Hand-over note: visit to the metering works of a regional electricity utility

The works rebuild meters and solder the through-hole terminals by hand. Quality varies from bench to bench, and solderers are hard to find. They need a benchtop automatic soldering robot with two irons, so that two equal boards are done at once. They buy by open tender, under a framework that other utilities can use, so plan on 300 machines a year. Price is scored with running cost: this is a middle-priced machine.

What they asked for:
- Every point of a 350 × 350 mm area within reach of at least one iron, and room to pass over parts 80 mm high.
- Jig and boards up to 10 kg, moves at 300 mm/s, and return to a taught point within 0.05 mm.
- Matching joints lie 100 to 180 mm apart, reset by hand between batches. Some pins need an iron leaned 25° sideways.
- Boards bow by up to 3 mm, and more than 10 N from a tip lifts pads.
- Solder wire of 0.8 and 1.0 mm, on 1 kg reels 100 mm across with a 20 mm bore. Irons heat to 450 °C.
- Tips cleaned within the cycle, at any joint spacing, without the operator. Changing a tip must not disturb the wire's aim.
- One bench place: 1,100 mm wide, 900 mm deep and 900 mm high, counting everything that moves. Two people carry the machine, so 60 kg at most.
- Each place has 230 V, of which we may draw 600 W, and compressed air at 0.6 MPa. Fume extraction is theirs.
- One latching stop ends motion and heating. Hot tips must not sink at a stop or a power cut.
- Two shifts a day in a heated workshop, looked after by a general fitter. The tender bars motors and power supplies that only one maker sells.

# The design

**What the area and the 10 kg ask for**

A 350 mm square needs about 400 mm of stroke each way. The hardest load case is the full 10 kg on a corner of the table. The hardest safety case is a power cut with two hot irons above a board.

**The table moves and the bridge stands still**

A moving bridge over a fixed table would save bench depth. But its drive would have to move the bridge, head and reels, about 21.5 kg by estimate, and 60 N of drive gives that 2.8 m/s². A moving table with 10 kg on it is about 14.7 kg and reaches 4.1 m/s² with the same drive. The cost is depth: the 416 mm table with its 400 mm stroke sweeps 816 mm, which the 900 mm bench allows.

The table rides on two miniature 15 rails with four blocks. With 98 N on the rear right corner, the worst block sees about 400 N: 25 from the weight, 247 from the lever fore and aft, and 128 from the lever across. It is rated at 4.61 kN.

**One slide for both irons**

Two vertical slides could solder at two heights, but need a second motor, brake and driver. The boards are equal, so one 100 mm slide carries both irons on a crossbar. Each iron's carrier slides on a miniature 12 rail and clamps to an 8 mm rod. Tip spacing runs from 86 mm, where the carriers touch, to 282 mm, where they meet the bar's ends. An arc slot lets each iron lean 30° either way.

**Cleaning beside the table**

A wet sponge cools the tip and dries out; a brush wears. Air is on every bench, so both tips in turn use one box with an air jet and a removable dross cup. With a box for each, an idle tip could strike a rim at spacings somewhat under 131 mm. The box stands left of the table, which therefore sits 32.5 mm right of the middle.

The right tip has the longest way to go. Between the posts there are 560 mm: 430 of stroke, a 94 mm carriage, and 18 at each end for a buffer and overrun. With the head centred on its carriage, the right tip would stop at x = −158, while the jet meets it at −196. So the head hangs 40 mm left of the carriage, and the tip gets there with 2 mm to spare.

From the slide's middle the crossbar reaches 186 mm to the left and 106 to the right. To reach the jet, the right tip may stand at most 59 mm right of that middle, so the left iron takes up the spacing. At 180 mm its carrier stands 102 mm left of the middle. With both irons leaned 25° to the right and levelled it stands 161 mm left, and the bar's end stops it at 162. A bar of 106 mm on both sides would stop it at 82, and even an upright right tip would miss the jet beyond 160 mm. With both irons leaned like that and the slide down at the table, the ends of the left iron's lead and feed tube come about 380 and 330 mm apart. They are drawn over 400 and 350 mm long, which leaves little for bends, so both must be lengthened. So must the right iron's lead, whose ends then come about 395 mm apart: it is drawn some 450 mm long and has to pass round its feeder.

**Belts, motors and a falling slide**

A 10 mm screw would turn at 1,800 rpm for 300 mm/s, where a stepper is weak. A 20-tooth, 3 mm pitch pulley moves 60 mm a turn, so the motor runs at 300 rpm. A force of 60 N at a 9.55 mm radius is 0.57 N m, against a holding torque of 1.2 N m. All three axes use this NEMA 23 motor.

Each belt run is set to 65 N, so neither goes slack under 60 N. The pulley has no outer bearing. Its 130 N act 21 mm from the motor's flange and bend the 8 mm shaft with 54 MPa there, and somewhat more at the bearing behind it, which the shaft stands. The bearing may not: motors of this size are commonly allowed about 75 N at 20 mm. Before release the pulley needs an outer bearing, or the motor a maker's rating for 130 N.

A belt does not hold a slide up. A spring-applied 1 N m brake on the Z motor holds 105 N, against the slide's 25 N.

**A soft tip, and wire that finds it**

Each iron floats 5 mm on a miniature 9 guide. Its two springs give about 2 N at rest and 4 N when fully pushed in; the floating weight adds about 3 N.

In the feeder, a knurled wheel and its pinch wheel are geared 25:15, so both pull. A NEMA 17 motor at 0.2 N m pushes with 16 N at the 12.25 mm rim. The gap opens from 0.5 to 1.5 mm, and the spring presses with 11 to 19 N.

The wire nozzle's mouth stands about 10 mm from the iron's axis. The tip nut has a radius of 9.5 mm, so it drops past without moving the nozzle.

The iron's stainless body is bored to a 1 mm wall above its nose, to keep heat from the holder. About 60 °C at the holder is an estimate.

**Making 300 a year**

This volume does not pay for moulds. Plates and blocks are milled, mostly from 6061 and in two set-ups, with inside corners that suit common cutters. Covers are DC01 sheet of 1 and 1.5 mm, laser cut, folded and powder coated; they have 0.4 mm of play a side for paint and bending.

X and Y share one extruded 6063 section and both posts share another. That makes 600 lengths of each a year, enough to justify dies. Rollers, nozzles and iron bodies are turned from stainless steel, which withstands flux.

Motors, guides, belts, bearings, drivers, power supplies, heaters and tips are bought.

**Power, cables and the stop**

Two 24 V supplies keep the 200 W heaters apart from the motion side. The latching stop drops a two-pole relay that cuts both drivers and heaters, and it also shuts the brake. Its button has a red 40 mm palm head, because a flat 19 mm one is too easily missed beside 450 °C tips. It stands at the panel's right end, 2 mm outside the table's edge, so the table never comes over it.

Head cables climb the right post and roll in a drag chain behind the beam. Six lanes of 5.2 mm take 31 of its 32 mm, and its 48 mm bend radius is over nine times the thickest cable's diameter. Air passes a regulator on the left column and one valve to the cleaner.

**Building and opening it**

Both long axes are built on the bench. Supplies, drivers and board are screwed to the chassis from above, then the Y axis and control panel go on. The bridge follows as a unit. Pins in a hole and a slot for each axis set X square to Y. Then come the rear panel, saddle, table, shell, Z axis, feeders and head covers, and last the crossbar, irons, cleaner and teach pendant.

No cable passes through the shell. With the cleaner and its earth lead unscrewed, it slides off forward.

**Against the brief**

- Area: met. When low, the left iron must stay clear of the cleaner, which leaves about 385 × 400 mm. Tips rise 99 mm above the table.
- 10 kg: the guides carry it at any corner. The 8 mm table overhangs its bearers by 177 mm at the rear, and bends there by at least 0.15 mm, even if its whole width shares the load. Corner sag is to be tested.
- 300 mm/s: the torque suffices on paper; to be tested loaded.
- 0.05 mm: to be tested. At 6,400 steps a turn one step is 0.009 mm, but there are no encoders.
- Spacing and lean: met by the guides, with 86 to 282 mm and 30°, but not yet by both irons' leads and the left feed tube. A lean of 25° also lifts one tip by 22 mm and the other by 3, so the irons must then be slid down in their clamps and levelled afresh.
- Bow and pressure: 5 mm of float and an estimated 5 to 7 N; to be tested.
- Wire and reels: met, for wire of 0.6 to 1.2 mm; a 16 mm spindle, 105 mm long, takes the 20 mm bore.
- 450 °C: to be tested.
- Cleaning at any spacing: met on paper from 100 to 180 mm, as both tips come to one jet. While the left tip is cleaned, the idle right tip hangs 42 mm above the table, so taller parts must be driven clear of it. With a tip leaned 25° to the left, the nut passes the rim of the box's mouth by only about 0.6 mm, and only if the jet meets the tip's axis: with the point where an upright one stands, the nut would strike the rim. The mouth must therefore be cut wider on its right. Each new spacing or lean needs a cleaning trial. The one cup fills twice as fast as each of two would.
- Tip change: to be tested. With the wire drawn back, the nut passes the nozzle's mouth by only about 0.7 mm, and the nozzle is aimed by hand.
- Bench place: met, with about 920 mm of width over the swinging leads (some 95 mm more with the irons fully apart), 816 mm of depth and 809 mm of height.
- Mass: 48 kg estimated. A sum of the parts comes nearer 54 kg, still under 60; to be weighed.
- 600 W: to be tested. The heaters take 400 W. Motors, small loads and the supplies' losses have yet to be added up; if they pass 200 W, the heaters must be throttled.
- Air: met; the regulator works from 0.05 to 0.85 MPa.
- Stop and power cut: missed, since the hot tips can sink until the brake bites. Motors and heaters lose their supply, and the brake can then hold the slide. How far the slide sinks before the brake bites, and how far X and Y coast without brakes, is to be tested. To hold the slide, the Z driver needs a buffer capacitor that feeds nothing else and lasts until the brake has closed, at a power cut too. In that time the motion board must bring the slide to rest, or the driver would carry on a descent after the stop. The capacitor's size, its charging through the relay's contacts and how the brake is made to close while the supply fades have to be worked out.
- Two shifts: even at 450 N a table block lasts over 50,000 km, and 16 hours at 300 mm/s make 17 km a day. Their only seals are wipers, so flux dust is to be tested. That a general fitter can grease the guides and set the belts isn't shown; it needs written steps and a trial.
- Sourcing: motors and supplies are specified by size and rating, not by maker, but a second maker of each has yet to be listed. The motion and temperature boards are our own, so we must stock spares.
- Price: not costed, nor is the running cost in tips, air and power; the tender needs both.

**Tips that can still sink**

The model below has no such capacitor. That holds up its release, because hands are at risk without it.

design.py (build123d, millimetres) builds the pieces and their assembly, and ends with product, the parts list, where each made piece names the folder of its shop programs. Its other words: bodies: what moves as one, the first standing still; joins: how the copies of a body hold; joints: a tree, each at 0 in the pose drawn; stops: copies that meet at the end of a range; couples: gears, screws, belts and cables; springs: their two ends; cables: drawn only; order: each copy with the way it comes from, and how far; show: about six seconds of the product at work; slings: cloth or cord fast to two bodies; carries: the load of its use; yearly: how many are made in a year; spec: the ratings, loads, sizes and flows of such a product; drives: what moves each axis; tools: tool points with their payload. Part 1 of 5:

FILE: design.py
"""Benchtop twin-iron soldering robot: a moving table (Y), a head on a fixed bridge (X) and one slide (Z) for both irons."""
import math
from contextlib import contextmanager

from build123d import *


UP, DOWN, RIGHT, LEFT, REAR, FORE = (Vector(v) for v in ((0, 0, 1), (0, 0, -1), (1, 0, 0), (-1, 0, 0), (0, 1, 0), (0, -1, 0)))
SIDES = (-1, 1)
CUT = Mode.SUBTRACT

# Screws: coarse pitch, clearance hole, counterbore
PITCH = {3: 0.5, 4: 0.7, 5: 0.8, 6: 1, 8: 1.25}
CLEAR = {3: 3.4, 4: 4.5, 5: 5.5, 6: 6.6}
SINK = {3: 6, 4: 8, 5: 9.5, 6: 11}
CLINCH = {3: (4.2, 6.3, 1.5), 4: (5.4, 7.9, 2)}  # clinch nuts: shank, body, height
DOWEL_D, DOWEL_L, DOWEL_OUT, DOWEL_TIGHT, DOWEL_SLIP = 4, 12, 4.5, 3.98, 4.02  # ISO 2338 pins, how far they stand out, and their two reamers

# Sheet and plate
SHEET, THIN, PLATE, SEAM = 1.5, 1, 10, 0.5
COVER_PLAY = 0.4  # on each side between a folded cover and what it slides over, for paint and bending
EDGE_BREAK, RELIEF_L, SEAT_RIM = 0.3, 10, 70  # the covers' broken edges; the longest edge of a relief, and rim of a seat, that stay square

# Base
HALF_W, BASE_REAR, DECK_Z, KNEE_Z, SLOPE = 307.5, 604, 145, 62, 27
FRAME_W, FRAME_RETURN, RECESS = 20, 10, 8
KNEE_RELIEF = 6.5 * SHEET  # where the frame's two bends meet; it stays open
FOOT_H, CHASSIS_T = 25, 8
DECK_SLOT, DECK_RIB, DECK_RIB_Y = 131, 18, (22, 582)  # the Y axis's slot and its folded edges
FLOOR_Z, SKIRT_Z = FOOT_H + CHASSIS_T, FOOT_H - SHEET
EDGE_Z = FOOT_H + CHASSIS_T / 2
KNEE_Y = -(DECK_Z - KNEE_Z) * math.tan(math.radians(SLOPE))
UPHILL = Vector(0, math.sin(math.radians(SLOPE)), math.cos(math.radians(SLOPE)))
OUTWARD = RIGHT.cross(UPHILL)
PANEL_Y = KNEE_Y + RECESS
PANEL = Plane((0, PANEL_Y, KNEE_Z - RECESS * math.tan(math.radians(SLOPE / 2))), x_dir=RIGHT, z_dir=OUTWARD)
PANEL_H = 71
STATIONS, DISPLAY_V, DISPLAY_W, DISPLAY_H, KEY_V, KEY_PITCH, KEY_D = (-239, -121), 50, 47, 27, 18, 16, 10
BUTTON_X, BUTTON_PITCH, BUTTON_V, BUTTON_D = 110, 38, 36, (16, 16, 16, 19, 16)  # the last is the palm stop, beside the table's path
BUTTONS = [BUTTON_X + k * BUTTON_PITCH for k in range(5)]
ROCKERS, SOCKET_X, ROCKER_Z = (-181, -63, 144, 182, 220), 259, 45
ROCKER_CUT, DSUB_SCREWS = (19.2, 13), 25  # KCD1 rocker; DE-9 socket
TEMP_BOARD, TEMP_HOLES, TEMP_V, TEMP_GAP, BOARD_T = (96, 60), (86, 50), 35, 12, 1.6

# Bridge
COLUMN_IN, COLUMN_Y, COLUMN_D, BRIDGE_Z = 280, 542, 124, 671
COLUMN_FRONT = COLUMN_Y - COLUMN_D / 2
COLUMN_SCREW_X, COLUMN_SCREW_Z = 293, (100, 505)
POST_FOOT_T, POST_FOOT_IN, POST_FOOT_SINK, POST_FOOT_X, POST_FOOT_Y = 15, 18, 3, (-10, 17), 36
POST_Z = FLOOR_Z + POST_FOOT_T
POST_W, POST_D, POST_H = COLUMN_D - 2 * (THIN + COVER_PLAY), HALF_W - THIN - COLUMN_IN, BRIDGE_Z - 2 * THIN - POST_Z
POST_WEB, POST_FLANGE, POST_PORTS, POST_SLOT_Y = 6, 12, (6, 20.5), 35
BEAM_H, BEAM_FRONT, BEAM_LIP = 130, 478, 17
BEAM_Z = BRIDGE_Z - BEAM_H / 2
CHEEK_T, CHEEK_W, CHEEK_SCREW, CHEEK_SINK, LIP_SCREW = 8, 33, (26, 20), 4, 9

# Miniature profile rails: width, height, hole pitch, counterbore depth; block height, gap, width, length, hole pitches, thread depth
GUIDE = {15: (15, 10, 40, 4.5, 16, 4, 32, 42, 20, 25, 4), 12: (12, 8, 25, 4.5, 13, 3, 27, 35, 15, 20, 3.5), 9: (9, 6.5, 20, 3.5, 10, 2, 20, 29, 10, 15, 3)}

# Belt axes. In an axis's own frame x runs toward the motor, and z from the motor's flange toward the carriage
X_TRAVEL, Y_TRAVEL, Z_DOWN, Z_UP, OVERRUN = 430, 400, 80, 20, 3
WEB, SEAT, SHOULDER = 6, 20, 1
CARRIAGE_W = SEAT + GUIDE[15][4]
PROFILE_L, PROFILE_W, PROFILE_D, PROFILE_GAP = 2 * COLUMN_IN, BEAM_H - 2 * (THIN + COVER_PLAY), 38, 60
PROFILE_MID = SEAT - PROFILE_D / 2
PORTS = [(y, PROFILE_MID + z) for y in (-57, 57) for z in (-13, 13)]
PROFILE_SCREWS, PROFILE_DOWELS = (-262, 262), [(y, PROFILE_MID) for y in (-35, 35)]
RAIL_L, RAIL_Y, RAIL_PLAY, BLOCK_X, CARRIAGE_L = 540, 46, 0.5, 23, 108
MOTOR_X, IDLER_X, SENSOR_X = 250, -260, 208
NEMA23, NEMA17 = (56.4, 56, 47.14, 38.1, 8, 30, 25), (42.3, 40, 31, 22, 5, 24, 15)  # side, length, screw square, pilot, shaft, shaft length, flat
BRAKE_D, BRAKE_L = 54, 35
BELT_PITCH, BELT_W, BELT_Z, PULLEY_TEETH = 3, 15, 21, 20  # HTD 3M
BELT_LAND, BELT_BACK, BELT_TOOTH = 9.2, 10.4, 1.1
PULLEY_L, PULLEY_HUB, PULLEY_SCREW_Z = 19, 7, 8
PULLEY_Z = BELT_Z - PULLEY_L / 2
CLAMP_L, CLAMP_T, GRIP_T, GRIP_W, GRIP_TEETH, GRIP_SCREWS, CLAMP_SCREWS = 36, 10, 4, 28, 8, 21, 22
IDLER_L, IDLER_W, IDLER_SCREWS, TENSION_SCREWS, PIN_D = 20, 50, 40, 20, 7
SENSOR_Y, SENSOR_SCREWS, FLAG_L, FLAG_SCREWS, FLAG_SCREW_Y = -21, 19, 24, 12, -12
SENSOR_HOLE = 22
BUFFER, BUFFER_Z = 15, CARRIAGE_W + PLATE / 2
END_EAR_X, END_EAR_H = 72, 12

# Table and cover strip
TABLE_W, TABLE_D, TABLE_T, TABLE_Z, TABLE_X = 415, 416, 8, 180, 32.5
GRID_N, GRID_PITCH = 13, 33
TABLE_SCREW_Y, TABLE_SCREWS, SPARE_Y = 123, (172, 44), 303
TABLE_DOWEL_Y, BEARER_W = 228, 16
STRIP_W, STRIP_FRONT, STRIP_REAR, STRIP_Z, STRIP_SCREWS, STRIP_SCREW_Z = 150, 15, 616, 170, 95, 160
Y_MID, Y_FLANGE_Z = STRIP_FRONT + SHEET + PLATE + PROFILE_L / 2, 111
STRIP_SPACER = STRIP_REAR - STRIP_FRONT - PROFILE_L - 2 * (SHEET + PLATE)

# Head
HEAD_X, HEAD_W, HEAD_FRONT, HEAD_LOW, HEAD_TOP, HEAD_R = -13, 118, 345, 523, 807, 8
HEAD_WAIST, HEAD_REAR, HEAD_STEP = BEAM_FRONT - BEAM_LIP - 1, 530, 676  # the blue cover comes out behind the head
Z_PLATE_W = HEAD_W - 2 * (THIN + COVER_PLAY)
ARM_L, ARM_W, ARM_Z, ARM_SCREWS, ARM_SHOULDER = 64, Z_PLATE_W - 2 * SHEET, 74, 82, 43
ARM_ROOT_X, ARM_ROOT_SCREWS, ARM_ROOT_DOWELS = 24.5, 47, 25
HEAD_OFFSET = 40  # the head hangs so far left of its carriage, and runs before the left column until the right tip is in the cleaner
CARRIAGE_X, X_CARRIAGE_L = HEAD_X + HEAD_OFFSET, PROFILE_L - X_TRAVEL - 2 * (BUFFER + OVERRUN)
X_FLANGE_Y = COLUMN_Y + PROFILE_MID
Z_FLANGE_Y, Z_MID = X_FLANGE_Y - CARRIAGE_W - PLATE - ARM_L, 660
Z_ARMS = [BEAM_Z + side * ARM_Z - Z_MID for side in SIDES]
Z_MOTOR_X, Z_IDLER_X, Z_SENSOR_X, Z_SLIDE_X, Z_PLATE_TOP = 112, -107, 50, 20, HEAD_TOP - THIN - Z_MID
Z_BELT_Y, Z_RAIL_Y, Z_RAIL_L, Z_RIB = -20, 20, 220, 9
Z_RAIL_X = Z_SLIDE_X + (Z_UP - Z_DOWN) / 2
Z_BUFFER, Z_BUFFER_Z, Z_STOP_T, Z_STOP_Y = 8, 14, 8, -8  # a buffer on each end of the belt clamp meets a lug of the Z plate
Z_STOP_GAP = Z_UP + Z_DOWN + CLAMP_L + 2 * (Z_BUFFER + OVERRUN)
SLIDE_W, SLIDE_LOW, STEM_SCREW_Z, STEM_SCREWS = 68, 462, 474, (-24, 0, 24)
STEM_DOWELS = [(x, 466.5) for x in (-29, 29)]
COVER_SCREW_W, COVER_SCREWS_Z, LID_SCREW = 13, (540, 785), (516, 696)
PLUG_Y, PLUG_Z, BOOT_END, SOCKET_HOLE, SOCKET_BACK = (447, 490), 696, 60, 16.2, 8.5
SOCKET_WINDOW, SOCKET_PLATE_SCREWS = (435, 503, 675, 709), [(y, BEAM_Z + ARM_Z) for y in (442, 468)]
CABLE_ARM_X, CABLE_ARM_Y, CABLE_ARM_W, CABLE_ARM_SCREW_Y, CABLE_ARM_SCREWS = 22, 566, 40, 470, 26
CABLE_ARM_Z, SHELF_Z, SHELF_L = BEAM_Z + ARM_Z + PLATE / 2, 640.5, 28
CHAIN_Y, CHAIN_W, CHAIN_H, CHAIN_R, CHAIN_PITCH, CHAIN_SCREWS = 584, 36, 16, 48, 20, (575, 587)  # drag chain
CHAIN_ANCHOR, CHAIN_TOW, CHAIN_BRACKET_L, CHAIN_BRACKET_T = 30, 44, 28, 4  # its fixed mouth on the beam, and its moving one from the head's middle
CHAIN_STRAIGHT = X_TRAVEL / 2 + 2 * CHAIN_PITCH  # with two links to spare
CHAIN_FLOOR, CHAIN_BEND = BEAM_Z - BEAM_H / 2 + THIN, (HEAD_X + CHAIN_TOW + CHAIN_ANCHOR - CHAIN_STRAIGHT) / 2
CHAIN_Z, CHAIN_SCREW_X = CHAIN_FLOOR + CHAIN_H / 2 + CHAIN_R, 21

# Feeders. In a feeder's own frame x runs outward from the feed wheel, y up and z toward the operator
FEEDER_X, FEEDER_Y, FEEDER_Z, FEEDER_T = 93, 376, 616, 8
FEEDER_IN, FEEDER_OUT, FEEDER_LOW, FEEDER_TOP, BAND_V, BAND_H = -28, 48, -43, 38, 29, 2.5
BAND_MID, PAD_U, PAD_V = (BAND_V + FEEDER_TOP) / 2, (-8, 22), -26.5  # a band along the top and a pad in each lower corner stand proud
SPARE_HOLES = {4: (-15.5, -34), 3: (-3, -38.5)}
MODULE, FEED_TEETH, PINCH_TEETH, BACKLASH = 1, 25, 15, 0.1
WIRE_U, WIRE_W, PINCH_U = MODULE * FEED_TEETH / 2, 7.5, MODULE * (FEED_TEETH + PINCH_TEETH) / 2
NIP, PINCH_TRAVEL = 0.5, 1  # the shut gap between the rollers and its opening, for wire of 0.6 to 1.2
ROLLER_W, GEAR_W, GEAR_BORE, HUB_D, HUB_SCREW_W = (6, 9), (11, 15), 8, 14, 3.3
SLIDER_W, SLIDER_T, SLIDER_L, SLIDER_END, LUG_L, THUMB_W, THUMB_IN = 16, 5.5, 27, 41, 8.5, 8.5, 0.5
PINCH_SPRING = dict(wire=0.6, outer=4, coils=4, free=7.3, fitted=6)  # 11 N shut, 19 N open
ADJUSTER_H, ADJUSTER_SCREWS = 14, [(38, -19), (38, 19)]
OUTLET_SCREWS, OUTLET_KNOB_V, GUIDE_V, GUIDE_D = [(-1, -29.5), (-1, -21)], -26, -40, 5
INLET_SCREWS, INLET_T, INLET_TOP, WIRE_SENSOR_V = [(-0.5, BAND_MID), (6, BAND_MID)], 10, 59, 45
INLET_KNURL = [(GUIDE_D + 0.06, z) for z in (1, 6)]
SPOOL_U, SPOOL_V, SPOOL_ARM_T, SPOOL_SCREWS = 35, 129, 6, [(27, BAND_MID), (43, BAND_MID)]
SPINDLE_D, SPINDLE_L, SPINDLE_CAP = 16, 105, 15
BRACKET_T, BRACKET_V, BRACKET_H, BRACKET_SCREWS, FEEDER_SCREWS = 5.5, -5, 111, 97, 44
BRACKET_X, BRACKET_FOOT = FEEDER_X + FEEDER_IN - BRACKET_T, (16, BRACKET_H - BRACKET_SCREWS)  # two feet reach through slots in the head cover

# Crossbar and holders: x to the right, y up from the rail, z toward the operator
BAR_Z, BAR_L, BAR_T, BAR_LOW, BAR_TOP, STEM_TOP, BAR_RAIL_L = 403, 292, 8, -19, 37, 78, 280
BAR_X = -40  # the bar's middle, from its stem: so the right tip reaches the cleaner at every spacing up to 180, upright or leaned
BAR_Y = Z_FLANGE_Y - CARRIAGE_W - PLATE
ROD_D, ROD_V, ROD_W, END_T, END_W, END_SCREWS = 8, 22, 15, 8, 26, (-10, 10)
CARRIER_X, CARRIER_W, CARRIER_T = {-1: -55, 1: 38}, 48, 6
CARRIER_SEAT = BAR_T + GUIDE[12][4]
LOCK_U, LOCK_V, ROD_CLAMP_T, SLIT = 18.5, 31, 8, 1
FLOAT_V, FLOAT_TRAVEL, FLOAT_T, FLOAT_TOP, FLOAT_W = -12, 5, 8, 8, 37
FLOAT_SEAT, FLOAT_RAIL_L = CARRIER_T + GUIDE[9][4], GUIDE[9][7] + FLOAT_TRAVEL
LEDGE_V = FLOAT_V - GUIDE[9][7] / 2
CROWN_V, CROWN_SCREWS, FLOAT_SPRINGS, POCKET = 25, 17, 9, 2
FLOAT_SPRING = dict(wire=0.4, outer=5, coils=12, free=26, fitted=CROWN_V - FLOAT_TOP + 2 * POCKET)
PIVOT_U, TILT_U, IRON_U, TILT, WING_T = 3, 14, 19, 30, 5
IRON_D, IRON_W, CAP_W, CAP_H, CAP_SCREWS, CAP_GAP = 18, 12, 34, 27, (26, 17), 1
TIP_Y = BAR_Y - CARRIER_SEAT - FLOAT_SEAT - FLOAT_T - IRON_W
SADDLE_Y = Y_MID + TABLE_D / 2 - TIP_Y  # at mid-stroke the table's middle lies under the tips

# Irons, measured up from the tip
GRIP_Z, IRON_TOP, COLLAR_Z, COLLAR_T, COLLAR_SCREW_U = 132, 166, 110, 8, 17
TIP_SHOULDER, HEATER_NOSE, HEATER_TAIL, TIP_L, BODY_NOSE, NUT_TOP, IRON_THREAD, IRON_BORE = 15, 20, 70, 45, 52, 62, 14, 10
IRON_ROOM, IRON_NECK = 16, 65  # above its nose the body is bored to a 1 mm wall, which keeps the holder near 60 C
NOZZLE_ROD_D, NOZZLE_ROD_Y, NOZZLE_ROD_L, NOZZLE_ANGLE, NOZZLE_REACH = 5, 30, 90, 55, 36
NOZZLE_L, NOZZLE_CUP, NOZZLE_BORE, NOZZLE_SEAT = 65, 7, 1.5, 8
TUBE_SEAT = 3.8  # grips a 4 mm tube against the air's and the wire's push
SWIVEL_W, SWIVEL_PIVOT, HOLDER_T, HOLDER_OFFSET = 10, 9, 8, 7

# Tip cleaner, regulator and pendant
CLEANER_X, CLEANER_Y, CLEANER_W, CLEANER_D, CLEANER_H, CLEANER_FOOT = -209, 311, 62, 88, 80, 8
MOUTH_W, MOUTH_D = CLEANER_W - 14, CLEANER_D - 24  # lets a leaned tip in
CLEANER_SCREWS, CLEANER_RIM, CLEANER_LEDGE = [(8, -18), (8, 18)], 30, 9
CUP_L, CUP_H, CUP_LIP, CUP_PLAY = 78, 30, 12, 1
SILL_W, SILL_H = 36, 4  # the sill stands above the cup's runners, and holds the cup in against the air jet
AIR_Z, AIR_ROD_Y, AIR_ROD_Z, AIR_ROD_L, TEE_Z, TEE_SCREWS = 20, 7, 34, 76, 48, 25
AIR_SWING, AIR_ANGLE, AIR_REACH = 18, 20, 45
JET_X = (TIP_Y - CLEANER_Y + CLEANER_D / 2 + AIR_ROD_Y) * math.tan(math.radians(AIR_SWING)) - (SWIVEL_W + HOLDER_T) / 2 / math.cos(math.radians(AIR_SWING))  # where the jet meets a tip, from its box's middle
REGULATOR, REGULATOR_SCREWS, REGULATOR_SCREW_Z = Vector(-331, 520, 180), 44, 16
CRADLE_X, CRADLE_H = 349, 22

# Electrics in the base
FEET = [(x, y) for x in (-250, 250) for y in (55, 575)]
SUPPLIES = {"motion": (215, 115, 30, 0, 360), "heater": (225, 124, 41, -196, 445)}  # length, width, height, place
SUPPLY_SCREWS, SUPPLY_POLE, STRAP_W, STRAP_SCREWS = (50, 150), 9.5, 16, 240
FUSES = {"board": (2, -9.5, 218), "drivers": (10, 9.5, 218), "heaters": (25, -196, 298), "left": (10, 219, 55), "right": (10, 235, 55)}  # amperes, place
FUSE_L, FUSE_SCREWS = 34, 46
DRIVER_X, DRIVER_Y, DRIVER_SCREWS = 240, (200, 260, 320, 380, 440), 112
MOTION_BOARD, MOTION_HOLES, MOTION_AT, STANDOFF = (110, 160), (100, 150), (-225, 170), 8
MOTION_PLUGS = {**{name: (46, 20 * k - 50) for k, name in enumerate(("step 1", "step 2", "step 3", "step 4", "step 5", "supply"))},
                **{name: (32, 20 * k - 50) for k, name in enumerate(("valve", "relay", "Y home", "X home", "head sensors", "fan"))},
                "brake": (-10, 30), "panel": (22, -70), "pendant": (-6, -70), "right ready": (-22, -70), "left ready": (-35, -70)}
TEMP_PLUGS = {"supply": (36, 8), "iron": (-36, 4), "ready": (34, -12)}
DUCT_X, DUCT_Y, DUCT_W, DUCT_PITCH = 100, (90, 550), 40, 20
RELAY_AT, RELAY_SCREWS, VALVE_AT, VALVE_HOLES, VALVE_T = (215, 120), 60, (140, 58), [(-17.5, 9), (17.5, 9)], 18
VALVE_IN, VALVE_OUT, VALVE_PLUG = (-8, -23.5, 29), 33.5, (47, 30, 17)
EARTH_AT = {"inlet": (150, 520), "rear panel": (130, 520), "shell": (-196, 566), "irons": (-220, 0), "control panel": (0, -17), "motion": (28.5, 185), "heater": (-167.5, 270)}
PANEL_STUD, DECK_EARTH, EARTH_GROMMET = (75, 30), (-235, 572), (EARTH_AT["shell"][0], 42)
FAN_X, FAN_Z, FAN_SCREWS, INLET_X, INLET_Z, INLET_SCREW_GAP = -110, 88, 50, 170, 85, 36
DECK_SCREWS, REAR_SCREWS, SIDE_SCREWS, PANEL_SCREWS = [(x, 594) for x in (-266, -90, 90, 266)], (-250, -90, 90, 250), (30, 240, 450), (-265, -105, 105, 265)
PANEL_LIP, PANEL_SCREW_Y, PANEL_TONGUE = 22, 25, 24
POST_SLOT_Z, GROMMET_D = 88, 16
PANEL_EARTH, TOOTHED_T, TAG_T, STUD_FLANGE = (INLET_X - 75, INLET_Z + 7), 0.5, 0.8, 1


# ---------------------------------------------------------------- Features

def at(point, way=UP, across=None):
    """A place whose z points along way: out of a hole, or along a screw toward its head."""
    return Plane(origin=point, x_dir=across or (REAR if abs(Vector(way).X) > 0.9 else RIGHT), z_dir=way).location


def spots(points, z=0, way=UP):
    return [at((x, y, z), way) for x, y in points]


def grid(dx, dy, x=0, y=0):
    """The corners of a rectangle about (x, y); two points if one side is 0."""
    return sorted({(x + i * dx / 2, y + j * dy / 2) for i in SIDES for j in SIDES})


def block(x0, x1, y0, y1, z0, z1, mode=Mode.ADD):
    with Locations(((x0 + x1) / 2, (y0 + y1) / 2, (z0 + z1) / 2)):
        Box(abs(x1 - x0), abs(y1 - y0), abs(z1 - z0), mode=mode)


def slab(plane, corners, thickness, mode=Mode.ADD):
    """Extrudes an outline; a corner is (x, y) or (x, y, radius)."""
    with BuildSketch(plane) as outline:
        Polygon(*[c[:2] for c in corners], align=None)
        for x, y, radius in (c for c in corners if len(c) == 3):
            fillet(outline.vertices().sort_by_distance((x, y, 0))[0], radius)
    extrude(outline.sketch, amount=thickness, dir=plane.z_dir, mode=mode)


def pad(places, width, height, radius, depth, mode=Mode.ADD):
    """A rounded rectangle at each place: it stands up from there, or is cut down from there."""
    with BuildSketch(*[Plane(p) for p in places]) as outline:
        if 2 * radius >= min(width, height):
            SlotOverall(max(width, height), min(width, height), rotation=0 if width > height else 90)
        elif radius:
            RectangleRounded(width, height, radius)
        else:
            Rectangle(width, height)
    extrude(outline.sketch, amount=-depth if mode == CUT else depth, mode=mode)


def boss(places, d, height):
    with Locations(*places):
        Cylinder(d / 2, height, align=(Align.CENTER, Align.CENTER, Align.MIN))


def hexagon(place, flats, height, mode=Mode.ADD):
    with BuildSketch(Plane(place)) as outline:
        RegularPolygon(flats / 2, 6, major_radius=False)
    extrude(outline.sketch, amount=height, mode=mode)


def drill(places, d, depth):
    with Locations(*places):
        Cylinder(d / 2, depth, align=(Align.CENTER, Align.CENTER, Align.MAX), mode=CUT)


def tap(places, m, depth):
    """A blind thread, with its tap drill two pitches deeper."""
    drill(places, m, depth)
    drill(places, m - PITCH[m], depth + 2 * PITCH[m])


def pointed(places, d, depth):
    """A blind hole that ends in the drill's point."""
    drill(places, d, depth)
    with Locations(*[place * Pos(0, 0, -depth) for place in places]):
        Cone(0, d / 2, 0.3 * d, align=(Align.CENTER, Align.CENTER, Align.MAX), mode=CUT)


def dowel_holes(places, d, through=None):
    """Reamed holes for pins: DOWEL_TIGHT in the piece that they are pressed into, DOWEL_SLIP in its mate."""
    drill(places, d, through or (DOWEL_OUT if d == DOWEL_SLIP else DOWEL_L - DOWEL_OUT) + 1)


def counterbore(places, m, depth, sink):
    drill(places, CLEAR[m], depth)
    drill(places, SINK[m], sink)


def turned(*outline):
    """Revolves an outline of (diameter, z) about z."""
    with BuildSketch(Plane.XZ) as section:
        Polygon(*[(d / 2, z) for d, z in outline], align=None)
    revolve(section.sketch, Axis.Z)


def sheet(corners, inward, t, origin=None):
    """A flat wall through the corners of its outer face. Gives its plane, for flanges."""
    corners = [Vector(c) for c in corners]
    face = Plane(origin or sum(corners, Vector()) / len(corners), x_dir=corners[1] - corners[0], z_dir=inward)
    slab(face, [tuple(face.to_local_coords(c))[:2] for c in corners], t)
    return face


def flange(face, t, a, b, reach, corners=None, radius=None, relief=0, ends=SIDES):
    """Folds a wall from a face along the outer corner line a-b. It runs along reach, as a rectangle or with the given corners.
    relief is the width of the notch beside the bend, at its ends a (-1) and b (1)."""
    a, b, radius = Vector(a), Vector(b), radius or t
    middle, length, way = (a + b) / 2, (b - a).length, reach.normalized()
    out = (b - a).cross(face.z_dir).normalized()
    out *= math.copysign(1, out.dot(middle - face.origin))
    angle, along = out.get_angle(way), out.cross(face.z_dir)
    setback = (radius + t) * math.tan(math.radians(angle / 2))
    edge = Plane(middle, x_dir=along, z_dir=face.z_dir)
    wall = Plane(middle, x_dir=along, z_dir=along.cross(way))
    with Locations(edge.location):
        Box(length, setback, t, align=(Align.CENTER, Align.MAX, Align.MIN), mode=CUT)
    if relief:
        with Locations([Pos((b - a) * (end * (length + relief) / 2 / length)) * edge.location for end in ends]):
            Box(relief, setback + t / 2, t, align=(Align.CENTER, Align.MAX, Align.MIN), mode=CUT)
    with BuildSketch(Plane(edge.from_local_coords((0, -setback, t / 2)), x_dir=along, z_dir=out)) as root:
        Rectangle(length, t)
    revolve(root.sketch, Axis(edge.from_local_coords((0, -setback, radius + t)), along), angle)
    with BuildSketch(wall) as outline:
        points = [tuple(wall.to_local_coords(Vector(c)))[:2] for c in corners or (a, b, b + reach, a + reach)]
        clockwise = sum(p[0] * q[1] - q[0] * p[1] for p, q in zip(points, points[1:] + points[:1])) < 0
        Polygon(*points[::-1 if clockwise else 1], align=None)
        Rectangle(4 * BASE_REAR, 2 * setback, mode=CUT)
    extrude(outline.sketch, amount=t, dir=wall.z_dir)
    return Plane(middle + reach / 2, x_dir=along, z_dir=wall.z_dir)


def break_edges(cover, size, corners=()):
    """Breaks a folded cover's cut edges on both faces. The seats of screws, clinch nuts and switches stay square, and so do the bend reliefs:
    all of them, or only the insides of those at the given corners. With a size of 0 it is the cover as it leaves the brake."""
    if not size:
        return
    beside, cut = {}, []
    for face in cover.faces():
        for edge in face.edges():
            beside.setdefault(edge, []).append(face)
    skin = list(cover.faces().sort_by(SortBy.AREA)[-2:])
    for face in skin:  # from both sides of the main wall, over the bends to every flange
        rims = [face.outer_wire(), *[rim for rim in face.inner_wires() if rim.length > SEAT_RIM]]
        for edge in (edge for rim in rims for edge in rim.edges()):
            other = next(f for f in beside[edge] if f != face)
            if face.normal_at(edge @ 0.5).dot(other.normal_at(edge @ 0.5)) < 0.999:
                cut.append(edge)
            elif other not in skin:
                skin.append(other)
    square = [edge for edge in cut if edge.length <= RELIEF_L]
    if corners:
        proud = ShapeList(square).filter_by(GeomType.CIRCLE).filter_by(lambda arc: round(arc.radius, 2) == 2 * SHEET)  # the outside of each bend's end
        square = [edge for edge in square if edge not in proud and min(map(edge.distance_to, corners)) < RELIEF_L]
    chamfer([edge for edge in cut if edge not in square], size)


def gear_teeth(teeth):
    """Involute teeth of 20 degrees over GEAR_W, with a tooth on +x."""
    pitch = MODULE * teeth / 2
    base, tip, root = pitch * math.cos(math.radians(20)), pitch + MODULE, pitch - 1.25 * MODULE

    def roll(r):
        angle = math.acos(min(base / r, 1))
        return math.tan(angle) - angle

    def point(r, k, side):
        angle = 2 * math.pi * k / teeth + side * ((math.pi / 2 - BACKLASH / MODULE) / teeth + roll(pitch) - roll(r))
        return r * math.cos(angle), r * math.sin(angle)

    with BuildSketch(Plane.XY.offset(GEAR_W[0])) as outline:
        with BuildLine():
            for k in range(teeth):
                for side in SIDES:
                    Line(point(root, k, side), point(base, k, side))
                    ThreePointArc(*[point(r, k, side) for r in (base, (base + tip) / 2, tip)])
                RadiusArc(point(tip, k, -1), point(tip, k, 1), -tip)
                RadiusArc(point(root, k, 1), point(root, k + 1, -1), -root)
        make_face()
    extrude(outline.sketch, amount=GEAR_W[1] - GEAR_W[0], dir=UP)


def rail_holes(size, length, x=0, y=0):
    pitch = GUIDE[size][2]
    count = int((length - 10) // pitch) + 1
    return [(x + (k - (count - 1) / 2) * pitch, y) for k in range(count)]


def block_holes(rails):
    return [p for y in rails for side in SIDES for p in grid(*GUIDE[15][8:10], side * BLOCK_X, y)]


def drive_seats(motor_x, idler_x, sensor_x, y=0, lead=-1):
    """The NEMA 23 face, the idler's slots and the home sensor's threads in an axis's web."""
    drill(spots([(motor_x, y)], WEB), NEMA23[3] + 0.1, WEB)
    drill(spots(grid(NEMA23[2], NEMA23[2], motor_x, y), WEB), 4, WEB)
    pad(spots([(idler_x, y)], WEB), PIN_D + 7, PIN_D + 1, PIN_D, WEB, CUT)
    pad(spots(grid(0, IDLER_SCREWS, idler_x, y), WEB), CLEAR[4] + 6, CLEAR[4], CLEAR[4], WEB, CUT)
    drill(spots(grid(SENSOR_SCREWS, 0, sensor_x, y + SENSOR_Y), WEB), 3, WEB)
    drill(spots([(sensor_x + lead * (SENSOR_HOLE - 2), y + SENSOR_Y)], WEB), SINK[5], WEB)


def clamp_holes(y=0):
    return grid(CLAMP_SCREWS, 0, 0, y + BELT_BACK + CLAMP_T / 2)


def carriage_holes(rails, y=0):
    """The holes for guide blocks, belt clamp and home flag in a carriage plate."""
    counterbore(spots(block_holes(rails), PLATE), 3, PLATE, 3.5)
    counterbore(spots(clamp_holes(y), PLATE), 4, PLATE, 4.5)
    drill(spots(grid(FLAG_SCREWS, 0, 0, y + FLAG_SCREW_Y), PLATE), 3, PLATE)


LONG_RAILS = (-RAIL_Y, RAIL_Y)
POST_SCREWS = [p for x in POST_PORTS for p in grid(0, POST_W - POST_FLANGE, x)]
POST_DOWELS = grid(0, POST_W - POST_FLANGE, POST_D / 2)
POST_FEET = [p for side in SIDES for x in POST_FOOT_X for p in grid(0, 2 * POST_FOOT_Y, side * (COLUMN_IN + x), COLUMN_Y)]
END_PLATE_FEET = grid(2 * END_EAR_X, PROFILE_L + PLATE, 0, Y_MID)
SUPPLY_FEET = [p for *_, x, y in SUPPLIES.values() for p in grid(SUPPLY_SCREWS[0], STRAP_SCREWS, x, y)]
FUSE_FEET = [p for _, x, y in FUSES.values() for p in grid(0, FUSE_SCREWS, x, y)]
DRIVER_FEET = [p for y in DRIVER_Y for p in grid(DRIVER_SCREWS, 0, DRIVER_X, y)]
VALVE_FEET = [(VALVE_AT[0] + x, VALVE_AT[1] + y) for x, y in VALVE_HOLES]
PANEL_FEET = [(x, PANEL_SCREW_Y) for x in PANEL_SCREWS]
CLEANER_FEET = [(CLEANER_X + u, CLEANER_Y + v) for u, v in CLEANER_SCREWS]
KEYS = [(x + k * KEY_PITCH, KEY_V) for x in STATIONS for k in (-1, 0, 1)]
SKIRT_SCREWS = [at((side * HALF_W, y, EDGE_Z), RIGHT * side) for side in SIDES for y in SIDE_SCREWS]


def on_panel(points, depth=0):
    return [PANEL.location * Pos(x, v, -depth) for x, v in points]


def on_front(points, y):
    return [at((x, y, z), FORE) for x, z in points]


def on_rear(points, y=BASE_REAR):
    return [at((x, y, z), REAR, LEFT) for x, z in points]


def on_side(points, x, side):
    return [at((x, y, z), RIGHT * side) for y, z in points]


# ---------------------------------------------------------------- Base

def make_chassis():  # all that stands on it is screwed down from above
    with BuildPart() as chassis:
        half, front, rear = HALF_W - SHEET - COVER_PLAY, round(PANEL_Y) + 3, BASE_REAR - SHEET
        slab(Plane.XY, [(-half, front, 2), (half, front, 2), (half, rear, 2), (-half, rear, 2)], CHASSIS_T)
        heads = [p for *_, x, y in SUPPLIES.values() for p in grid(*SUPPLY_SCREWS, x, y)]  # the screws under the supplies sink in here
        for points, d in ((FEET, 8), (POST_FEET, 6), (END_PLATE_FEET, 5), (heads, 9), (PANEL_FEET, CLEAR[4]),
                          (DRIVER_FEET + SUPPLY_FEET + grid(0, RELAY_SCREWS, *RELAY_AT) + list(EARTH_AT.values()), 4),
                          (grid(*MOTION_HOLES, *MOTION_AT) + VALVE_FEET + FUSE_FEET, 3)):
            drill(spots(points, CHASSIS_T), d, CHASSIS_T)
        bridge, table = grid(2 * (COLUMN_IN + POST_FOOT_X[0]), 0, 0, COLUMN_Y), grid(0, PROFILE_L + PLATE, 0, Y_MID)
        for (hole, slot), along in ((bridge, RIGHT), (table, REAR)):  # a hole and a slot for each axis's pins set X square to Y
            dowel_holes(spots([hole], CHASSIS_T), DOWEL_SLIP, CHASSIS_T)
            pad([at((*slot, CHASSIS_T), UP, along)], DOWEL_SLIP + 3, DOWEL_SLIP, DOWEL_D, CHASSIS_T, CUT)
        for side in SIDES:
            tap(on_side([(y, CHASSIS_T / 2) for y in SIDE_SCREWS], side * half, side), 4, 8)
        tap(on_rear([(x, CHASSIS_T / 2) for x in REAR_SCREWS], rear), 4, 8)
    return chassis.part


def make_supply_strap():
    with BuildPart() as strap:
        pad(spots([(0, 0)]), STRAP_W, STRAP_SCREWS + STRAP_W, 2, SHEET)
        drill(spots(grid(0, SUPPLY_SCREWS[1]) + grid(0, STRAP_SCREWS), SHEET), 5, SHEET)
    return strap.part


def make_shell(edge=EDGE_BREAK):
    """Deck, sides and the frame round the control panel, from one blank; its corner seams stay open"""
    with BuildPart() as shell:
        waist, notch, inner = COLUMN_IN - 0.5, COLUMN_FRONT - 0.5, HALF_W - FRAME_W
        plan = [(HALF_W, 0), (HALF_W, notch), (waist, notch), (waist, BASE_REAR)]
        deck = sheet([(x, y, DECK_Z) for x, y in plan + [(-x, y) for x, y in plan[::-1]]], DOWN, SHEET)
        top, knee, toe = Vector(0, 0, DECK_Z), Vector(0, KNEE_Y, KNEE_Z), Vector(0, KNEE_Y, SKIRT_Z)
        brow_end, brow_low = RIGHT * (HALF_W - 3 * SHEET), top - UPHILL * FRAME_W
        wide = RIGHT * (HALF_W - SHEET - SEAM)
        brow = flange(deck, SHEET, top - brow_end, top + brow_end, UPHILL * -FRAME_W, [top - wide, top + wide, brow_low + wide, brow_low - wide], relief=3 * SHEET)
        flange(brow, SHEET, brow_low + LEFT * (inner - SEAM), brow_low + RIGHT * (inner - SEAM), OUTWARD * -FRAME_RETURN, relief=SHEET)
        for side in SIDES:
            out, lip, across = RIGHT * (side * HALF_W), RIGHT * (side * inner), LEFT * (side * FRAME_W)
            outline = [p + out for p in (top, top + REAR * notch, Vector(0, notch, SKIRT_Z), toe, knee)]
            wall = flange(deck, SHEET, outline[0] + REAR * 2 * SHEET, outline[1], DOWN * (DECK_Z - SKIRT_Z), outline, relief=2 * SHEET)
            drill([at(knee + out, RIGHT * side)], KNEE_RELIEF, SHEET)
            for end, away, face in ((brow_low - UPHILL * SEAM, UPHILL, OUTWARD), (toe, DOWN, FORE)):
                root, seam = knee + away * 2 * SHEET, knee + away * 0.6
                cheek = flange(wall, SHEET, root + out, end + out, across, [seam + out, end + out, end + lip, seam + lip], relief=SHEET)
                flange(cheek, SHEET, root + lip, end + lip, face * -FRAME_RETURN, relief=2.4, ends=[-1])
        pad(spots([(0, BASE_REAR)], DECK_Z), DECK_SLOT, 2 * (BASE_REAR - STRIP_FRONT - SEAM), 1, SHEET, CUT)  # the Y axis's slot, open to the rear
        for side in SIDES:  # its edges are folded down, so that the deck bears a leaning hand
            leaf = Plane((side * DECK_SLOT, Y_MID, DECK_Z), z_dir=DOWN)
            flange(leaf, SHEET, *[(side * DECK_SLOT / 2, y, DECK_Z) for y in DECK_RIB_Y], DOWN * DECK_RIB, relief=SHEET)
        drill(spots(DECK_SCREWS, DECK_Z) + SKIRT_SCREWS, 5, SHEET)
        drill(spots(CLEANER_FEET + [DECK_EARTH], DECK_Z), CLINCH[4][0], SHEET)
        break_edges(shell, edge, [corner + RIGHT * (side * HALF_W) for corner in (top, knee) for side in SIDES])
        if edge:
            with Locations([at(knee + RIGHT * (side * HALF_W), RIGHT * side) for side in SIDES]):
                Cone(KNEE_RELIEF / 2, KNEE_RELIEF / 2 + edge, edge, align=(Align.CENTER, Align.CENTER, Align.MAX), mode=CUT)
    return shell.part


def make_control_panel(edge=EDGE_BREAK):
    with BuildPart() as panel:
        half, knee = RIGHT * (HALF_W - FRAME_W - 0.5), PANEL.origin
        top, toe = knee + UPHILL * PANEL_H, Vector(0, PANEL_Y, SKIRT_Z)
        slope = sheet([knee - half, knee + half, top + half, top - half], -OUTWARD, SHEET)
        flange(slope, SHEET, top - half, top + half, OUTWARD * -FRAME_RETURN)
        apron = flange(slope, SHEET, knee - half, knee + half, toe - knee)
        lip, tip = PANEL_Y + PANEL_LIP, PANEL_SCREW_Y + 9  # four tongues reach under the chassis
        tongues = [(x + u * PANEL_TONGUE / 2, y, SKIRT_Z) for x in PANEL_SCREWS[::-1] for u, y in ((1, lip), (1, tip), (-1, tip), (-1, lip))]
        flange(apron, SHEET, toe - half, toe + half, REAR * PANEL_LIP, [toe - half, toe + half, toe + half + REAR * PANEL_LIP, *tongues, toe - half + REAR * PANEL_LIP])
        pad(on_panel([(x, DISPLAY_V) for x in STATIONS]), DISPLAY_W, DISPLAY_H, 0.5, SHEET, CUT)
        drill(on_panel(KEYS), KEY_D, SHEET)
        for x, d in zip(BUTTONS, BUTTON_D):
            drill(on_panel([(x, BUTTON_V)]), d + 0.2, SHEET)
        pad(on_front([(x, ROCKER_Z) for x in ROCKERS], PANEL_Y), *ROCKER_CUT, 0, SHEET, CUT)
        pad(on_front([(SOCKET_X, ROCKER_Z)], PANEL_Y), 18.5, 10.5, 2.5, SHEET, CUT)
        drill(on_front(grid(DSUB_SCREWS, 0, SOCKET_X, ROCKER_Z), PANEL_Y), 3.2, SHEET)
        drill(spots(PANEL_FEET, FOOT_H), CLINCH[4][0], SHEET)
        break_edges(panel, edge)
    return panel.part


def make_rear_panel(edge=EDGE_BREAK):
    with BuildPart() as panel:
        half, top = COLUMN_IN - 0.5, DECK_Z - SHEET
        wall = sheet([(-half, BASE_REAR, SKIRT_Z), (half, BASE_REAR, SKIRT_Z), (half, BASE_REAR, top), (-half, BASE_REAR, top)], FORE, SHEET)
        for side in SIDES:
            flange(wall, SHEET, (side * (PROFILE_W / 2 + 6), BASE_REAR, top), (side * half, BASE_REAR, top), FORE * 18, relief=SHEET)
        drill(spots(DECK_SCREWS, top), CLINCH[4][0], SHEET)
        drill(on_rear([(x, EDGE_Z) for x in REAR_SCREWS]), 5, SHEET)
        drill(on_rear(grid(FAN_SCREWS, FAN_SCREWS, FAN_X, FAN_Z)), CLEAR[4], SHEET)
        for k, length in enumerate((34, 48, 55, 57, 55, 48, 34)):
            pad(on_rear([(FAN_X, FAN_Z + 7 * (k - 3))]), length, 5, 5, SHEET, CUT)
        pad(on_rear([(215 + 8 * k, FAN_Z) for k in range(7)]), 4, 60, 4, SHEET, CUT)
        pad(on_rear([(INLET_X, INLET_Z)]), 27.5, 31.5, 1, SHEET, CUT)  # IEC 60320 C14 with fuse
        drill(on_rear(grid(INLET_SCREW_GAP, 0, INLET_X, INLET_Z)), CLEAR[3], SHEET)
        drill(on_rear([EARTH_GROMMET]), GROMMET_D / 2, SHEET)
        break_edges(panel, edge)
    return panel.part


def make_cover_strip(edge=EDGE_BREAK):
    with BuildPart() as strip:
        x, y = STRIP_W / 2, (STRIP_REAR - STRIP_FRONT) / 2
        top = sheet([(-x, -y, 0), (x, -y, 0), (x, y, 0), (-x, y, 0)], DOWN, SHEET)
        for side in SIDES:
            u, v = x - 2.5 * SHEET, y - 2.5 * SHEET
            flange(top, SHEET, (side * x, -v, 0), (side * x, v, 0), DOWN * 11, relief=2.5 * SHEET)
            flange(top, SHEET, (-u, side * y, 0), (u, side * y, 0), DOWN * 17, [(i * x, side * y, z) for i, z in ((-1, 0), (1, 0), (1, -17), (-1, -17))], relief=2.5 * SHEET)
            drill([at((u, side * y, STRIP_SCREW_Z - STRIP_Z), REAR * side) for u, _ in grid(STRIP_SCREWS, 0)], CLEAR[4], SHEET)
        break_edges(strip, edge)
    return strip.part


# ---------------------------------------------------------------- Belt axes

def profile_section():
    """The extruded section of the X and Y axes: two boxes that carry the rails, and the web for motor and idler between them."""
    with BuildSketch(Plane.YZ) as section:
        box_w = (PROFILE_W - PROFILE_GAP) / 2
        boxes = [side * (PROFILE_GAP + box_w) / 2 for side in SIDES]
        with Locations([(y, PROFILE_MID + SHOULDER / 2) for y in boxes]):
            Rectangle(box_w, PROFILE_D + SHOULDER)
        with Locations((0, WEB / 2)):
            Rectangle(PROFILE_GAP, WEB)
        fillet(section.vertices(), 0.8)
        with BuildSketch(mode=CUT) as rooms:
            with Locations([(y - math.copysign(0.5, y), PROFILE_MID - 1.5) for y in boxes]):
                Rectangle(box_w - 7, PROFILE_D - 9)
            with Locations(PORTS + PROFILE_DOWELS):
                Rectangle(10, 10, mode=CUT)
            fillet(rooms.vertices(), 1.5)
        with Locations(PORTS):
            Circle((5 - PITCH[5]) / 2, mode=CUT)
    return section.sketch


def make_axis_profile():
    with BuildPart() as profile:
        extrude(profile_section(), amount=PROFILE_L / 2, both=True)
        for side in SIDES:  # rail seats; the master rail lies against its shoulder
            block(-PROFILE_L, PROFILE_L, side * (RAIL_Y - GUIDE[15][0] / 2 - RAIL_PLAY * (side < 0)), side * PROFILE_W, SEAT, SEAT + SHOULDER, CUT)
            drill(spots(rail_holes(15, RAIL_L, 0, side * RAIL_Y), SEAT), 3, WEB)
            drill(on_side(PORTS, side * PROFILE_L / 2, side), 5, 17)
            dowel_holes(on_side(PROFILE_DOWELS, side * PROFILE_L / 2, side), DOWEL_TIGHT)
            drill([at((x, side * PROFILE_W / 2, PROFILE_MID), REAR * side) for x in PROFILE_SCREWS], 3, 4)
        drive_seats(MOTOR_X, IDLER_X, SENSOR_X)
    return profile.part


def make_end_plate():  # carries the Y profile and the cover strip
    with BuildPart() as plate:
        half, low, top = PROFILE_W / 2, FLOOR_Z - Y_FLANGE_Z, STRIP_Z - 2 * SHEET - Y_FLANGE_Z
        ear = low + END_EAR_H
        edge = [(END_EAR_X + 7, low), (END_EAR_X + 7, ear, 1), (half - 4, ear, 6.5), (half - 4, -28, 7), (half, -20), (half, top, 3)]
        slab(Plane.XY, edge + [(-c[0], *c[1:]) for c in edge[::-1]], PLATE)
        pad(spots([(0, low + 38)], PLATE), 96, 40, 8, PLATE, CUT)
        counterbore(spots(PORTS, PLATE), 5, PLATE, 5.5)
        counterbore(spots(grid(TENSION_SCREWS, 0, 0, -PLATE / 2), PLATE), 4, PLATE, PLATE - POST_WEB)
        drill(spots([(0, BUFFER_Z)] + grid(STRIP_SCREWS, 0, 0, STRIP_SCREW_Z - Y_FLANGE_Z), PLATE), 4, PLATE)
        drill(on_rear(grid(2 * END_EAR_X, 0, 0, PLATE / 2), ear), CLEAR[5] + 0.3, END_EAR_H)
        dowel_holes(spots(PROFILE_DOWELS, PLATE), DOWEL_SLIP, PLATE)
        dowel_holes(on_front([(0, PLATE / 2)], low), DOWEL_TIGHT)
    return plate.part


def make_idler_block():
    with BuildPart() as idler:
        pad(spots([(0, 0)], -PLATE), IDLER_L, IDLER_W, 2, PLATE)
        drill(spots([(0, 0)]), PIN_D, PLATE)
        drill(spots(grid(0, IDLER_SCREWS)), 4, PLATE)
        drill(on_side(grid(TENSION_SCREWS, 0, 0, -PLATE / 2), -IDLER_L / 2, -1), 4, IDLER_L)
    return idler.part


def make_idler_pin():  # 0.03 tight in its block; 695 bearing seats, 0.3 short so that the washer clamps the inner rings
    with BuildPart() as pin:
        d, top = PIN_D + 0.03, PULLEY_Z + PULLEY_L - 0.3
        turned((0, -PLATE), (d - 1, -PLATE), (d, 0.5 - PLATE), (d, PULLEY_Z), (5, PULLEY_Z), (5, top - 0.3), (4.4, top), (0, top))
        tap(spots([(0, 0)], top), 3, 6.5)
    return pin.part


def make_belt_clamp():
    with BuildPart() as clamp:
        block(-CLAMP_L / 2, CLAMP_L / 2, -GRIP_W / 2, CARRIAGE_W - BELT_Z, 0, CLAMP_T)
        counterbore(spots(grid(0, GRIP_SCREWS), CLAMP_T), 3, CLAMP_T, 3.5)
        tap(on_rear(grid(CLAMP_SCREWS, 0, 0, CLAMP_T / 2), CARRIAGE_W - BELT_Z), 4, 8)
        for side in SIDES:  # for the Z axis's buffers
            tap(on_side([(Z_BUFFER_Z - BELT_Z, CLAMP_T / 2)], side * CLAMP_L / 2, side), 3, 7)
    return clamp.part


def make_belt_grip():  # its grooves take HTD 3M teeth; it stays clear of the pulley when a buffer is squeezed
    with BuildPart() as grip:
        pad(spots([(0, 0)], -GRIP_T), GRIP_TEETH * BELT_PITCH + 1, GRIP_W, 2, GRIP_T)
        pad(spots([((k - (GRIP_TEETH - 1) / 2) * BELT_PITCH, 0) for k in range(GRIP_TEETH)]), 2.1, BELT_W + 2, 2, 1.2, CUT)
        drill(spots(grid(0, GRIP_SCREWS)), 3, GRIP_T)
    return grip.part


def make_home_flag():
    with BuildPart() as flag:
        x, y = FLAG_L / 2, SENSOR_Y - FLAG_SCREW_Y - SHEET / 2
        foot = sheet([(-x, y, 0), (x, y, 0), (x, 5, 0), (-x, 5, 0)], DOWN, SHEET)
        flange(foot, SHEET, (-x, y, 0), (x, y, 0), DOWN * 20)
        drill(spots(grid(FLAG_SCREWS, 0)), CLEAR[3], SHEET)
    return flag.part


SADDLE_H = TABLE_Z - TABLE_T - Y_FLANGE_Z - CARRIAGE_W


def make_saddle():  # passes under the cover strip; beside it two bearers rise, and reach forward to the table's screws
    with BuildPart() as saddle:
        x, screws = CARRIAGE_L / 2, SADDLE_Y - TABLE_SCREW_Y
        inner, outer = ((TABLE_SCREWS[0] + side * BEARER_W) / 2 for side in SIDES)
        nose = screws + TABLE_SCREWS[1] / 2 + 6
        half = [(x, inner, 6), (nose, inner), (nose, outer), (-x, outer)]
        slab(Plane.XY, half + [(c[0], -c[1], *c[2:]) for c in half[::-1]], PLATE)
        for side in SIDES:
            block(-x, nose, side * inner, side * outer, 0, SADDLE_H)
        carriage_holes(LONG_RAILS)
        tap(spots(grid(*TABLE_SCREWS[::-1], screws), SADDLE_H), 5, 11)
        dowel_holes(spots(grid(0, TABLE_SCREWS[0], SADDLE_Y - TABLE_DOWEL_Y), SADDLE_H), DOWEL_TIGHT)
    return saddle.part


def make_table():
    with BuildPart() as table:
        pad(spots([(TABLE_X, TABLE_D / 2)], -TABLE_T), TABLE_W, TABLE_D, 1, TABLE_T)
        lines = [(k - GRID_N // 2) * GRID_PITCH for k in range(GRID_N)]
        drill(spots([(TABLE_X + u, TABLE_D / 2 + v) for u in lines for v in lines]), 4, TABLE_T)
        counterbore(spots(grid(*TABLE_SCREWS, 0, TABLE_SCREW_Y) + grid(*TABLE_SCREWS, 0, SPARE_Y)), 5, TABLE_T, 5.5)
        dowel_holes(spots(grid(TABLE_SCREWS[0], 0, 0, TABLE_DOWEL_Y), -TABLE_T, DOWN), DOWEL_SLIP)
    return table.part


# ---------------------------------------------------------------- Bridge

def post_section():
    """A channel that is open to the outside, with four screw ports; the cables climb in it."""
    with BuildSketch() as section:
        with Locations((POST_D / 2, 0)):
            Rectangle(POST_D, POST_W)
        with Locations((POST_WEB + POST_D / 2, 0)):
            Rectangle(POST_D, POST_W - 2 * POST_FLANGE, mode=CUT)
        fillet(section.vertices(), 1.5)
        with Locations(POST_SCREWS):
            Circle((5 - PITCH[5]) / 2, mode=CUT)
    return section.sketch

def make_column_post():  # drilled alike to front and rear, so that it serves on both sides
    with BuildPart() as post:
        extrude(post_section(), amount=POST_H)
        beam = BEAM_Z - POST_Z
        drill(spots(POST_SCREWS, 0, DOWN), 5, 13)
        dowel_holes(spots(POST_DOWELS, 0, DOWN), DOWEL_SLIP)
        dowel_holes(on_side([(0, beam + y) for y, _ in PROFILE_DOWELS], 0, -1), DOWEL_SLIP, POST_WEB)
        drill(on_side([(z - PROFILE_MID, beam + y) for y, z in PORTS], 0, -1), CLEAR[5], POST_WEB)
        drill(on_side(grid(PLATE + 2 * PROFILE_MID, TENSION_SCREWS, 0, beam), 0, -1), CLEAR[4], POST_WEB)
        cheek = COLUMN_Y - BEAM_FRONT - THIN - CHEEK_SCREW[0]
        drill(on_side(grid(2 * (BUFFER_Z - PROFILE_MID), 0, 0, beam) + grid(2 * cheek, 2 * CHEEK_SCREW[1], 0, beam), 0, -1), 4, POST_WEB)
        pad(on_side(grid(2 * POST_SLOT_Y, 0, 0, POST_SLOT_Z - POST_Z) + grid(2 * POST_SLOT_Y, 0, 0, beam - 43), 0, -1), 24, 36, 8, POST_WEB, CUT)
        for side in SIDES:
            drill([at((COLUMN_SCREW_X - COLUMN_IN, side * POST_W / 2, z - POST_Z), REAR * side) for z in COLUMN_SCREW_Z], 4, POST_FLANGE)
    return post.part


def make_post_foot():  # screwed under its post on the bench, and then down onto the chassis on both sides of the post's web
    with BuildPart() as foot:
        half = [(POST_D - 0.2, POST_W / 2, 1), (0, POST_W / 2, 1), (-POST_FOOT_IN, POST_FOOT_Y + 8, 3)]
        slab(Plane.XY, half + [(c[0], -c[1], *c[2:]) for c in half[::-1]], POST_FOOT_T)
        counterbore(spots(POST_SCREWS, 0, DOWN), 5, POST_FOOT_T, 5.5)
        counterbore(spots([p for x in POST_FOOT_X for p in grid(0, 2 * POST_FOOT_Y, x)], POST_FOOT_T), 6, POST_FOOT_T, POST_FOOT_SINK)
        dowel_holes(spots(POST_DOWELS, POST_FOOT_T), DOWEL_TIGHT)
        dowel_holes(spots([(POST_FOOT_X[0], 0)], POST_FOOT_T), DOWEL_TIGHT, POST_FOOT_T)
    return foot.part


def make_column_cover(edge=EDGE_BREAK):
    with BuildPart() as cover:
        y, depth = COLUMN_D / 2, HALF_W - COLUMN_IN
        wall = sheet([(0, -y, SKIRT_Z), (0, y, SKIRT_Z), (0, y, BRIDGE_Z), (0, -y, BRIDGE_Z)], LEFT, THIN)
        for side in SIDES:
            outline = [(x, side * y, z) for x, z in ((0, FLOOR_Z + 0.5), (0, BRIDGE_Z), (-depth, BRIDGE_Z), (-depth, FLOOR_Z + 0.5))]
            flange(wall, THIN, outline[0], (0, side * y, BRIDGE_Z - 2.5 * THIN), LEFT * depth, outline, relief=2.5 * THIN)
            drill([at((COLUMN_SCREW_X - HALF_W, side * y, z), REAR * side) for z in COLUMN_SCREW_Z], 5, THIN)
        u, v = y - 2.5 * THIN, y - THIN - SEAM
        flange(wall, THIN, (0, -u, BRIDGE_Z), (0, u, BRIDGE_Z), LEFT * depth, [(0, -v, BRIDGE_Z), (0, v, BRIDGE_Z), (-depth, v, BRIDGE_Z), (-depth, -v, BRIDGE_Z)], relief=THIN)
        break_edges(cover, edge)
    return cover.part


def make_left_column_cover(edge=EDGE_BREAK):
    with BuildPart() as cover:
        add(make_column_cover(edge))
        drill(on_side(grid(REGULATOR_SCREWS, 0, COLUMN_Y - REGULATOR.Y, REGULATOR.Z + REGULATOR_SCREW_Z), 0, 1), CLINCH[4][0], THIN)
        drill(on_side([(-POST_SLOT_Y, POST_SLOT_Z)], 0, 1), GROMMET_D, THIN)  # the air tubes leave the base here, clear of the shell
    return cover.part


def make_beam_cheek():  # holds an end of the blue cover
    with BuildPart() as cheek:
        half = PROFILE_W / 2
        slab(Plane.XY.offset(-CHEEK_T / 2), [(0, -half, 2), (CHEEK_W, -half), (CHEEK_W, half), (0, half, 2)], CHEEK_T)
        pad(spots([(CHEEK_W, 0)], CHEEK_T / 2), 38, 18, 9, CHEEK_T, CUT)  # clears the buffer
        counterbore(spots(grid(0, 2 * CHEEK_SCREW[1], CHEEK_SCREW[0]), CHEEK_T / 2), 4, CHEEK_T, CHEEK_SINK)  # the heads lie flush, out of the buffer's stroke
        tap([at((LIP_SCREW - THIN, side * half, 0), REAR * side) for side in SIDES], 3, 6)
    return cheek.part


def beam_cover(reach):
    x, z = COLUMN_IN - SEAM, BEAM_H / 2
    wall = sheet([(-x, 0, -z), (x, 0, -z), (x, 0, z), (-x, 0, z)], reach.normalized(), THIN)
    for side in SIDES:
        flange(wall, THIN, (-x, 0, side * z), (x, 0, side * z), reach)


def make_beam_cover(edge=EDGE_BREAK):
    with BuildPart() as cover:
        beam_cover(REAR * BEAM_LIP)
        drill(spots(grid(PROFILE_L - CHEEK_T, 0, 0, LIP_SCREW), BEAM_H / 2), 3.6, BEAM_H)
        break_edges(cover, edge)
    return cover.part


def make_rear_beam_cover(edge=EDGE_BREAK):  # the cable arm runs in the slot of its top
    with BuildPart() as cover:
        beam_cover(FORE * (BASE_REAR - X_FLANGE_Y + CARRIAGE_W - 2))
        drill(spots([(x, COLUMN_Y - BASE_REAR) for x in PROFILE_SCREWS], BEAM_H / 2), 3.8, BEAM_H)
        drill(spots([(CHAIN_ANCHOR + CHAIN_SCREW_X, y - BASE_REAR) for y in CHAIN_SCREWS], THIN - BEAM_H / 2), CLEAR[3], THIN)
        pad(spots([(CHAIN_TOW + CHAIN_BRACKET_L / 2 - HEAD_OFFSET, CABLE_ARM_Y + 14 - BASE_REAR)], BEAM_H / 2), X_TRAVEL + CHAIN_BRACKET_L + 24, 34, 4, THIN, CUT)
        break_edges(cover, edge)
    return cover.part


def make_x_carriage():
    with BuildPart() as carriage:
        x, tongue, top = X_CARRIAGE_L / 2, ARM_W / 2 - 2 - HEAD_OFFSET, ARM_Z + PLATE / 2
        half = [(x, PROFILE_W / 2, 1), (tongue, PROFILE_W / 2, 6.5), (tongue, top, 1), (-x, top, 1)]
        slab(Plane.XY, half + [(u, -v, r) for u, v, r in half[::-1]], PLATE)
        carriage_holes(LONG_RAILS)
        drill(spots(grid(ARM_ROOT_SCREWS, 2 * ARM_Z, ARM_ROOT_X - HEAD_OFFSET), PLATE), CLEAR[5], PLATE)
        dowel_holes(spots(grid(ARM_ROOT_DOWELS, 2 * ARM_Z, ARM_ROOT_X - HEAD_OFFSET), PLATE), DOWEL_SLIP, PLATE)
    return carriage.part


def make_head_arm():  # one reaches over the blue cover, one under it; the notch clears the left column
    with BuildPart() as arm:
        x, root = ARM_W / 2, HEAD_OFFSET - X_CARRIAGE_L / 2
        slab(Plane.XY.offset(-PLATE / 2), [(-x, 0), (x, 0), (x, ARM_L), (root, ARM_L), (root, ARM_SHOULDER, 10), (-x, ARM_SHOULDER, 2)], PLATE)
        tap(on_front(grid(ARM_SCREWS, 0), 0) + on_rear(grid(ARM_ROOT_SCREWS, 0, ARM_ROOT_X), ARM_L), 5, 12)
        dowel_holes(on_front([(0, 0)], 0) + on_rear(grid(ARM_ROOT_DOWELS, 0, ARM_ROOT_X), ARM_L), DOWEL_TIGHT)
        drill(spots(grid(TENSION_SCREWS, 0, -Z_BELT_Y, PLATE / 2), PLATE / 2), CLEAR[4], PLATE)
        drill(spots(grid(CABLE_ARM_SCREWS, 0, CABLE_ARM_X, CABLE_ARM_SCREW_Y - Z_FLANGE_Y), PLATE / 2), 4, PLATE)
        for side in SIDES:
            tap(on_side([(y - Z_FLANGE_Y, 0) for y, _ in SOCKET_PLATE_SCREWS], side * x, side), 4, 8)
    return arm.part
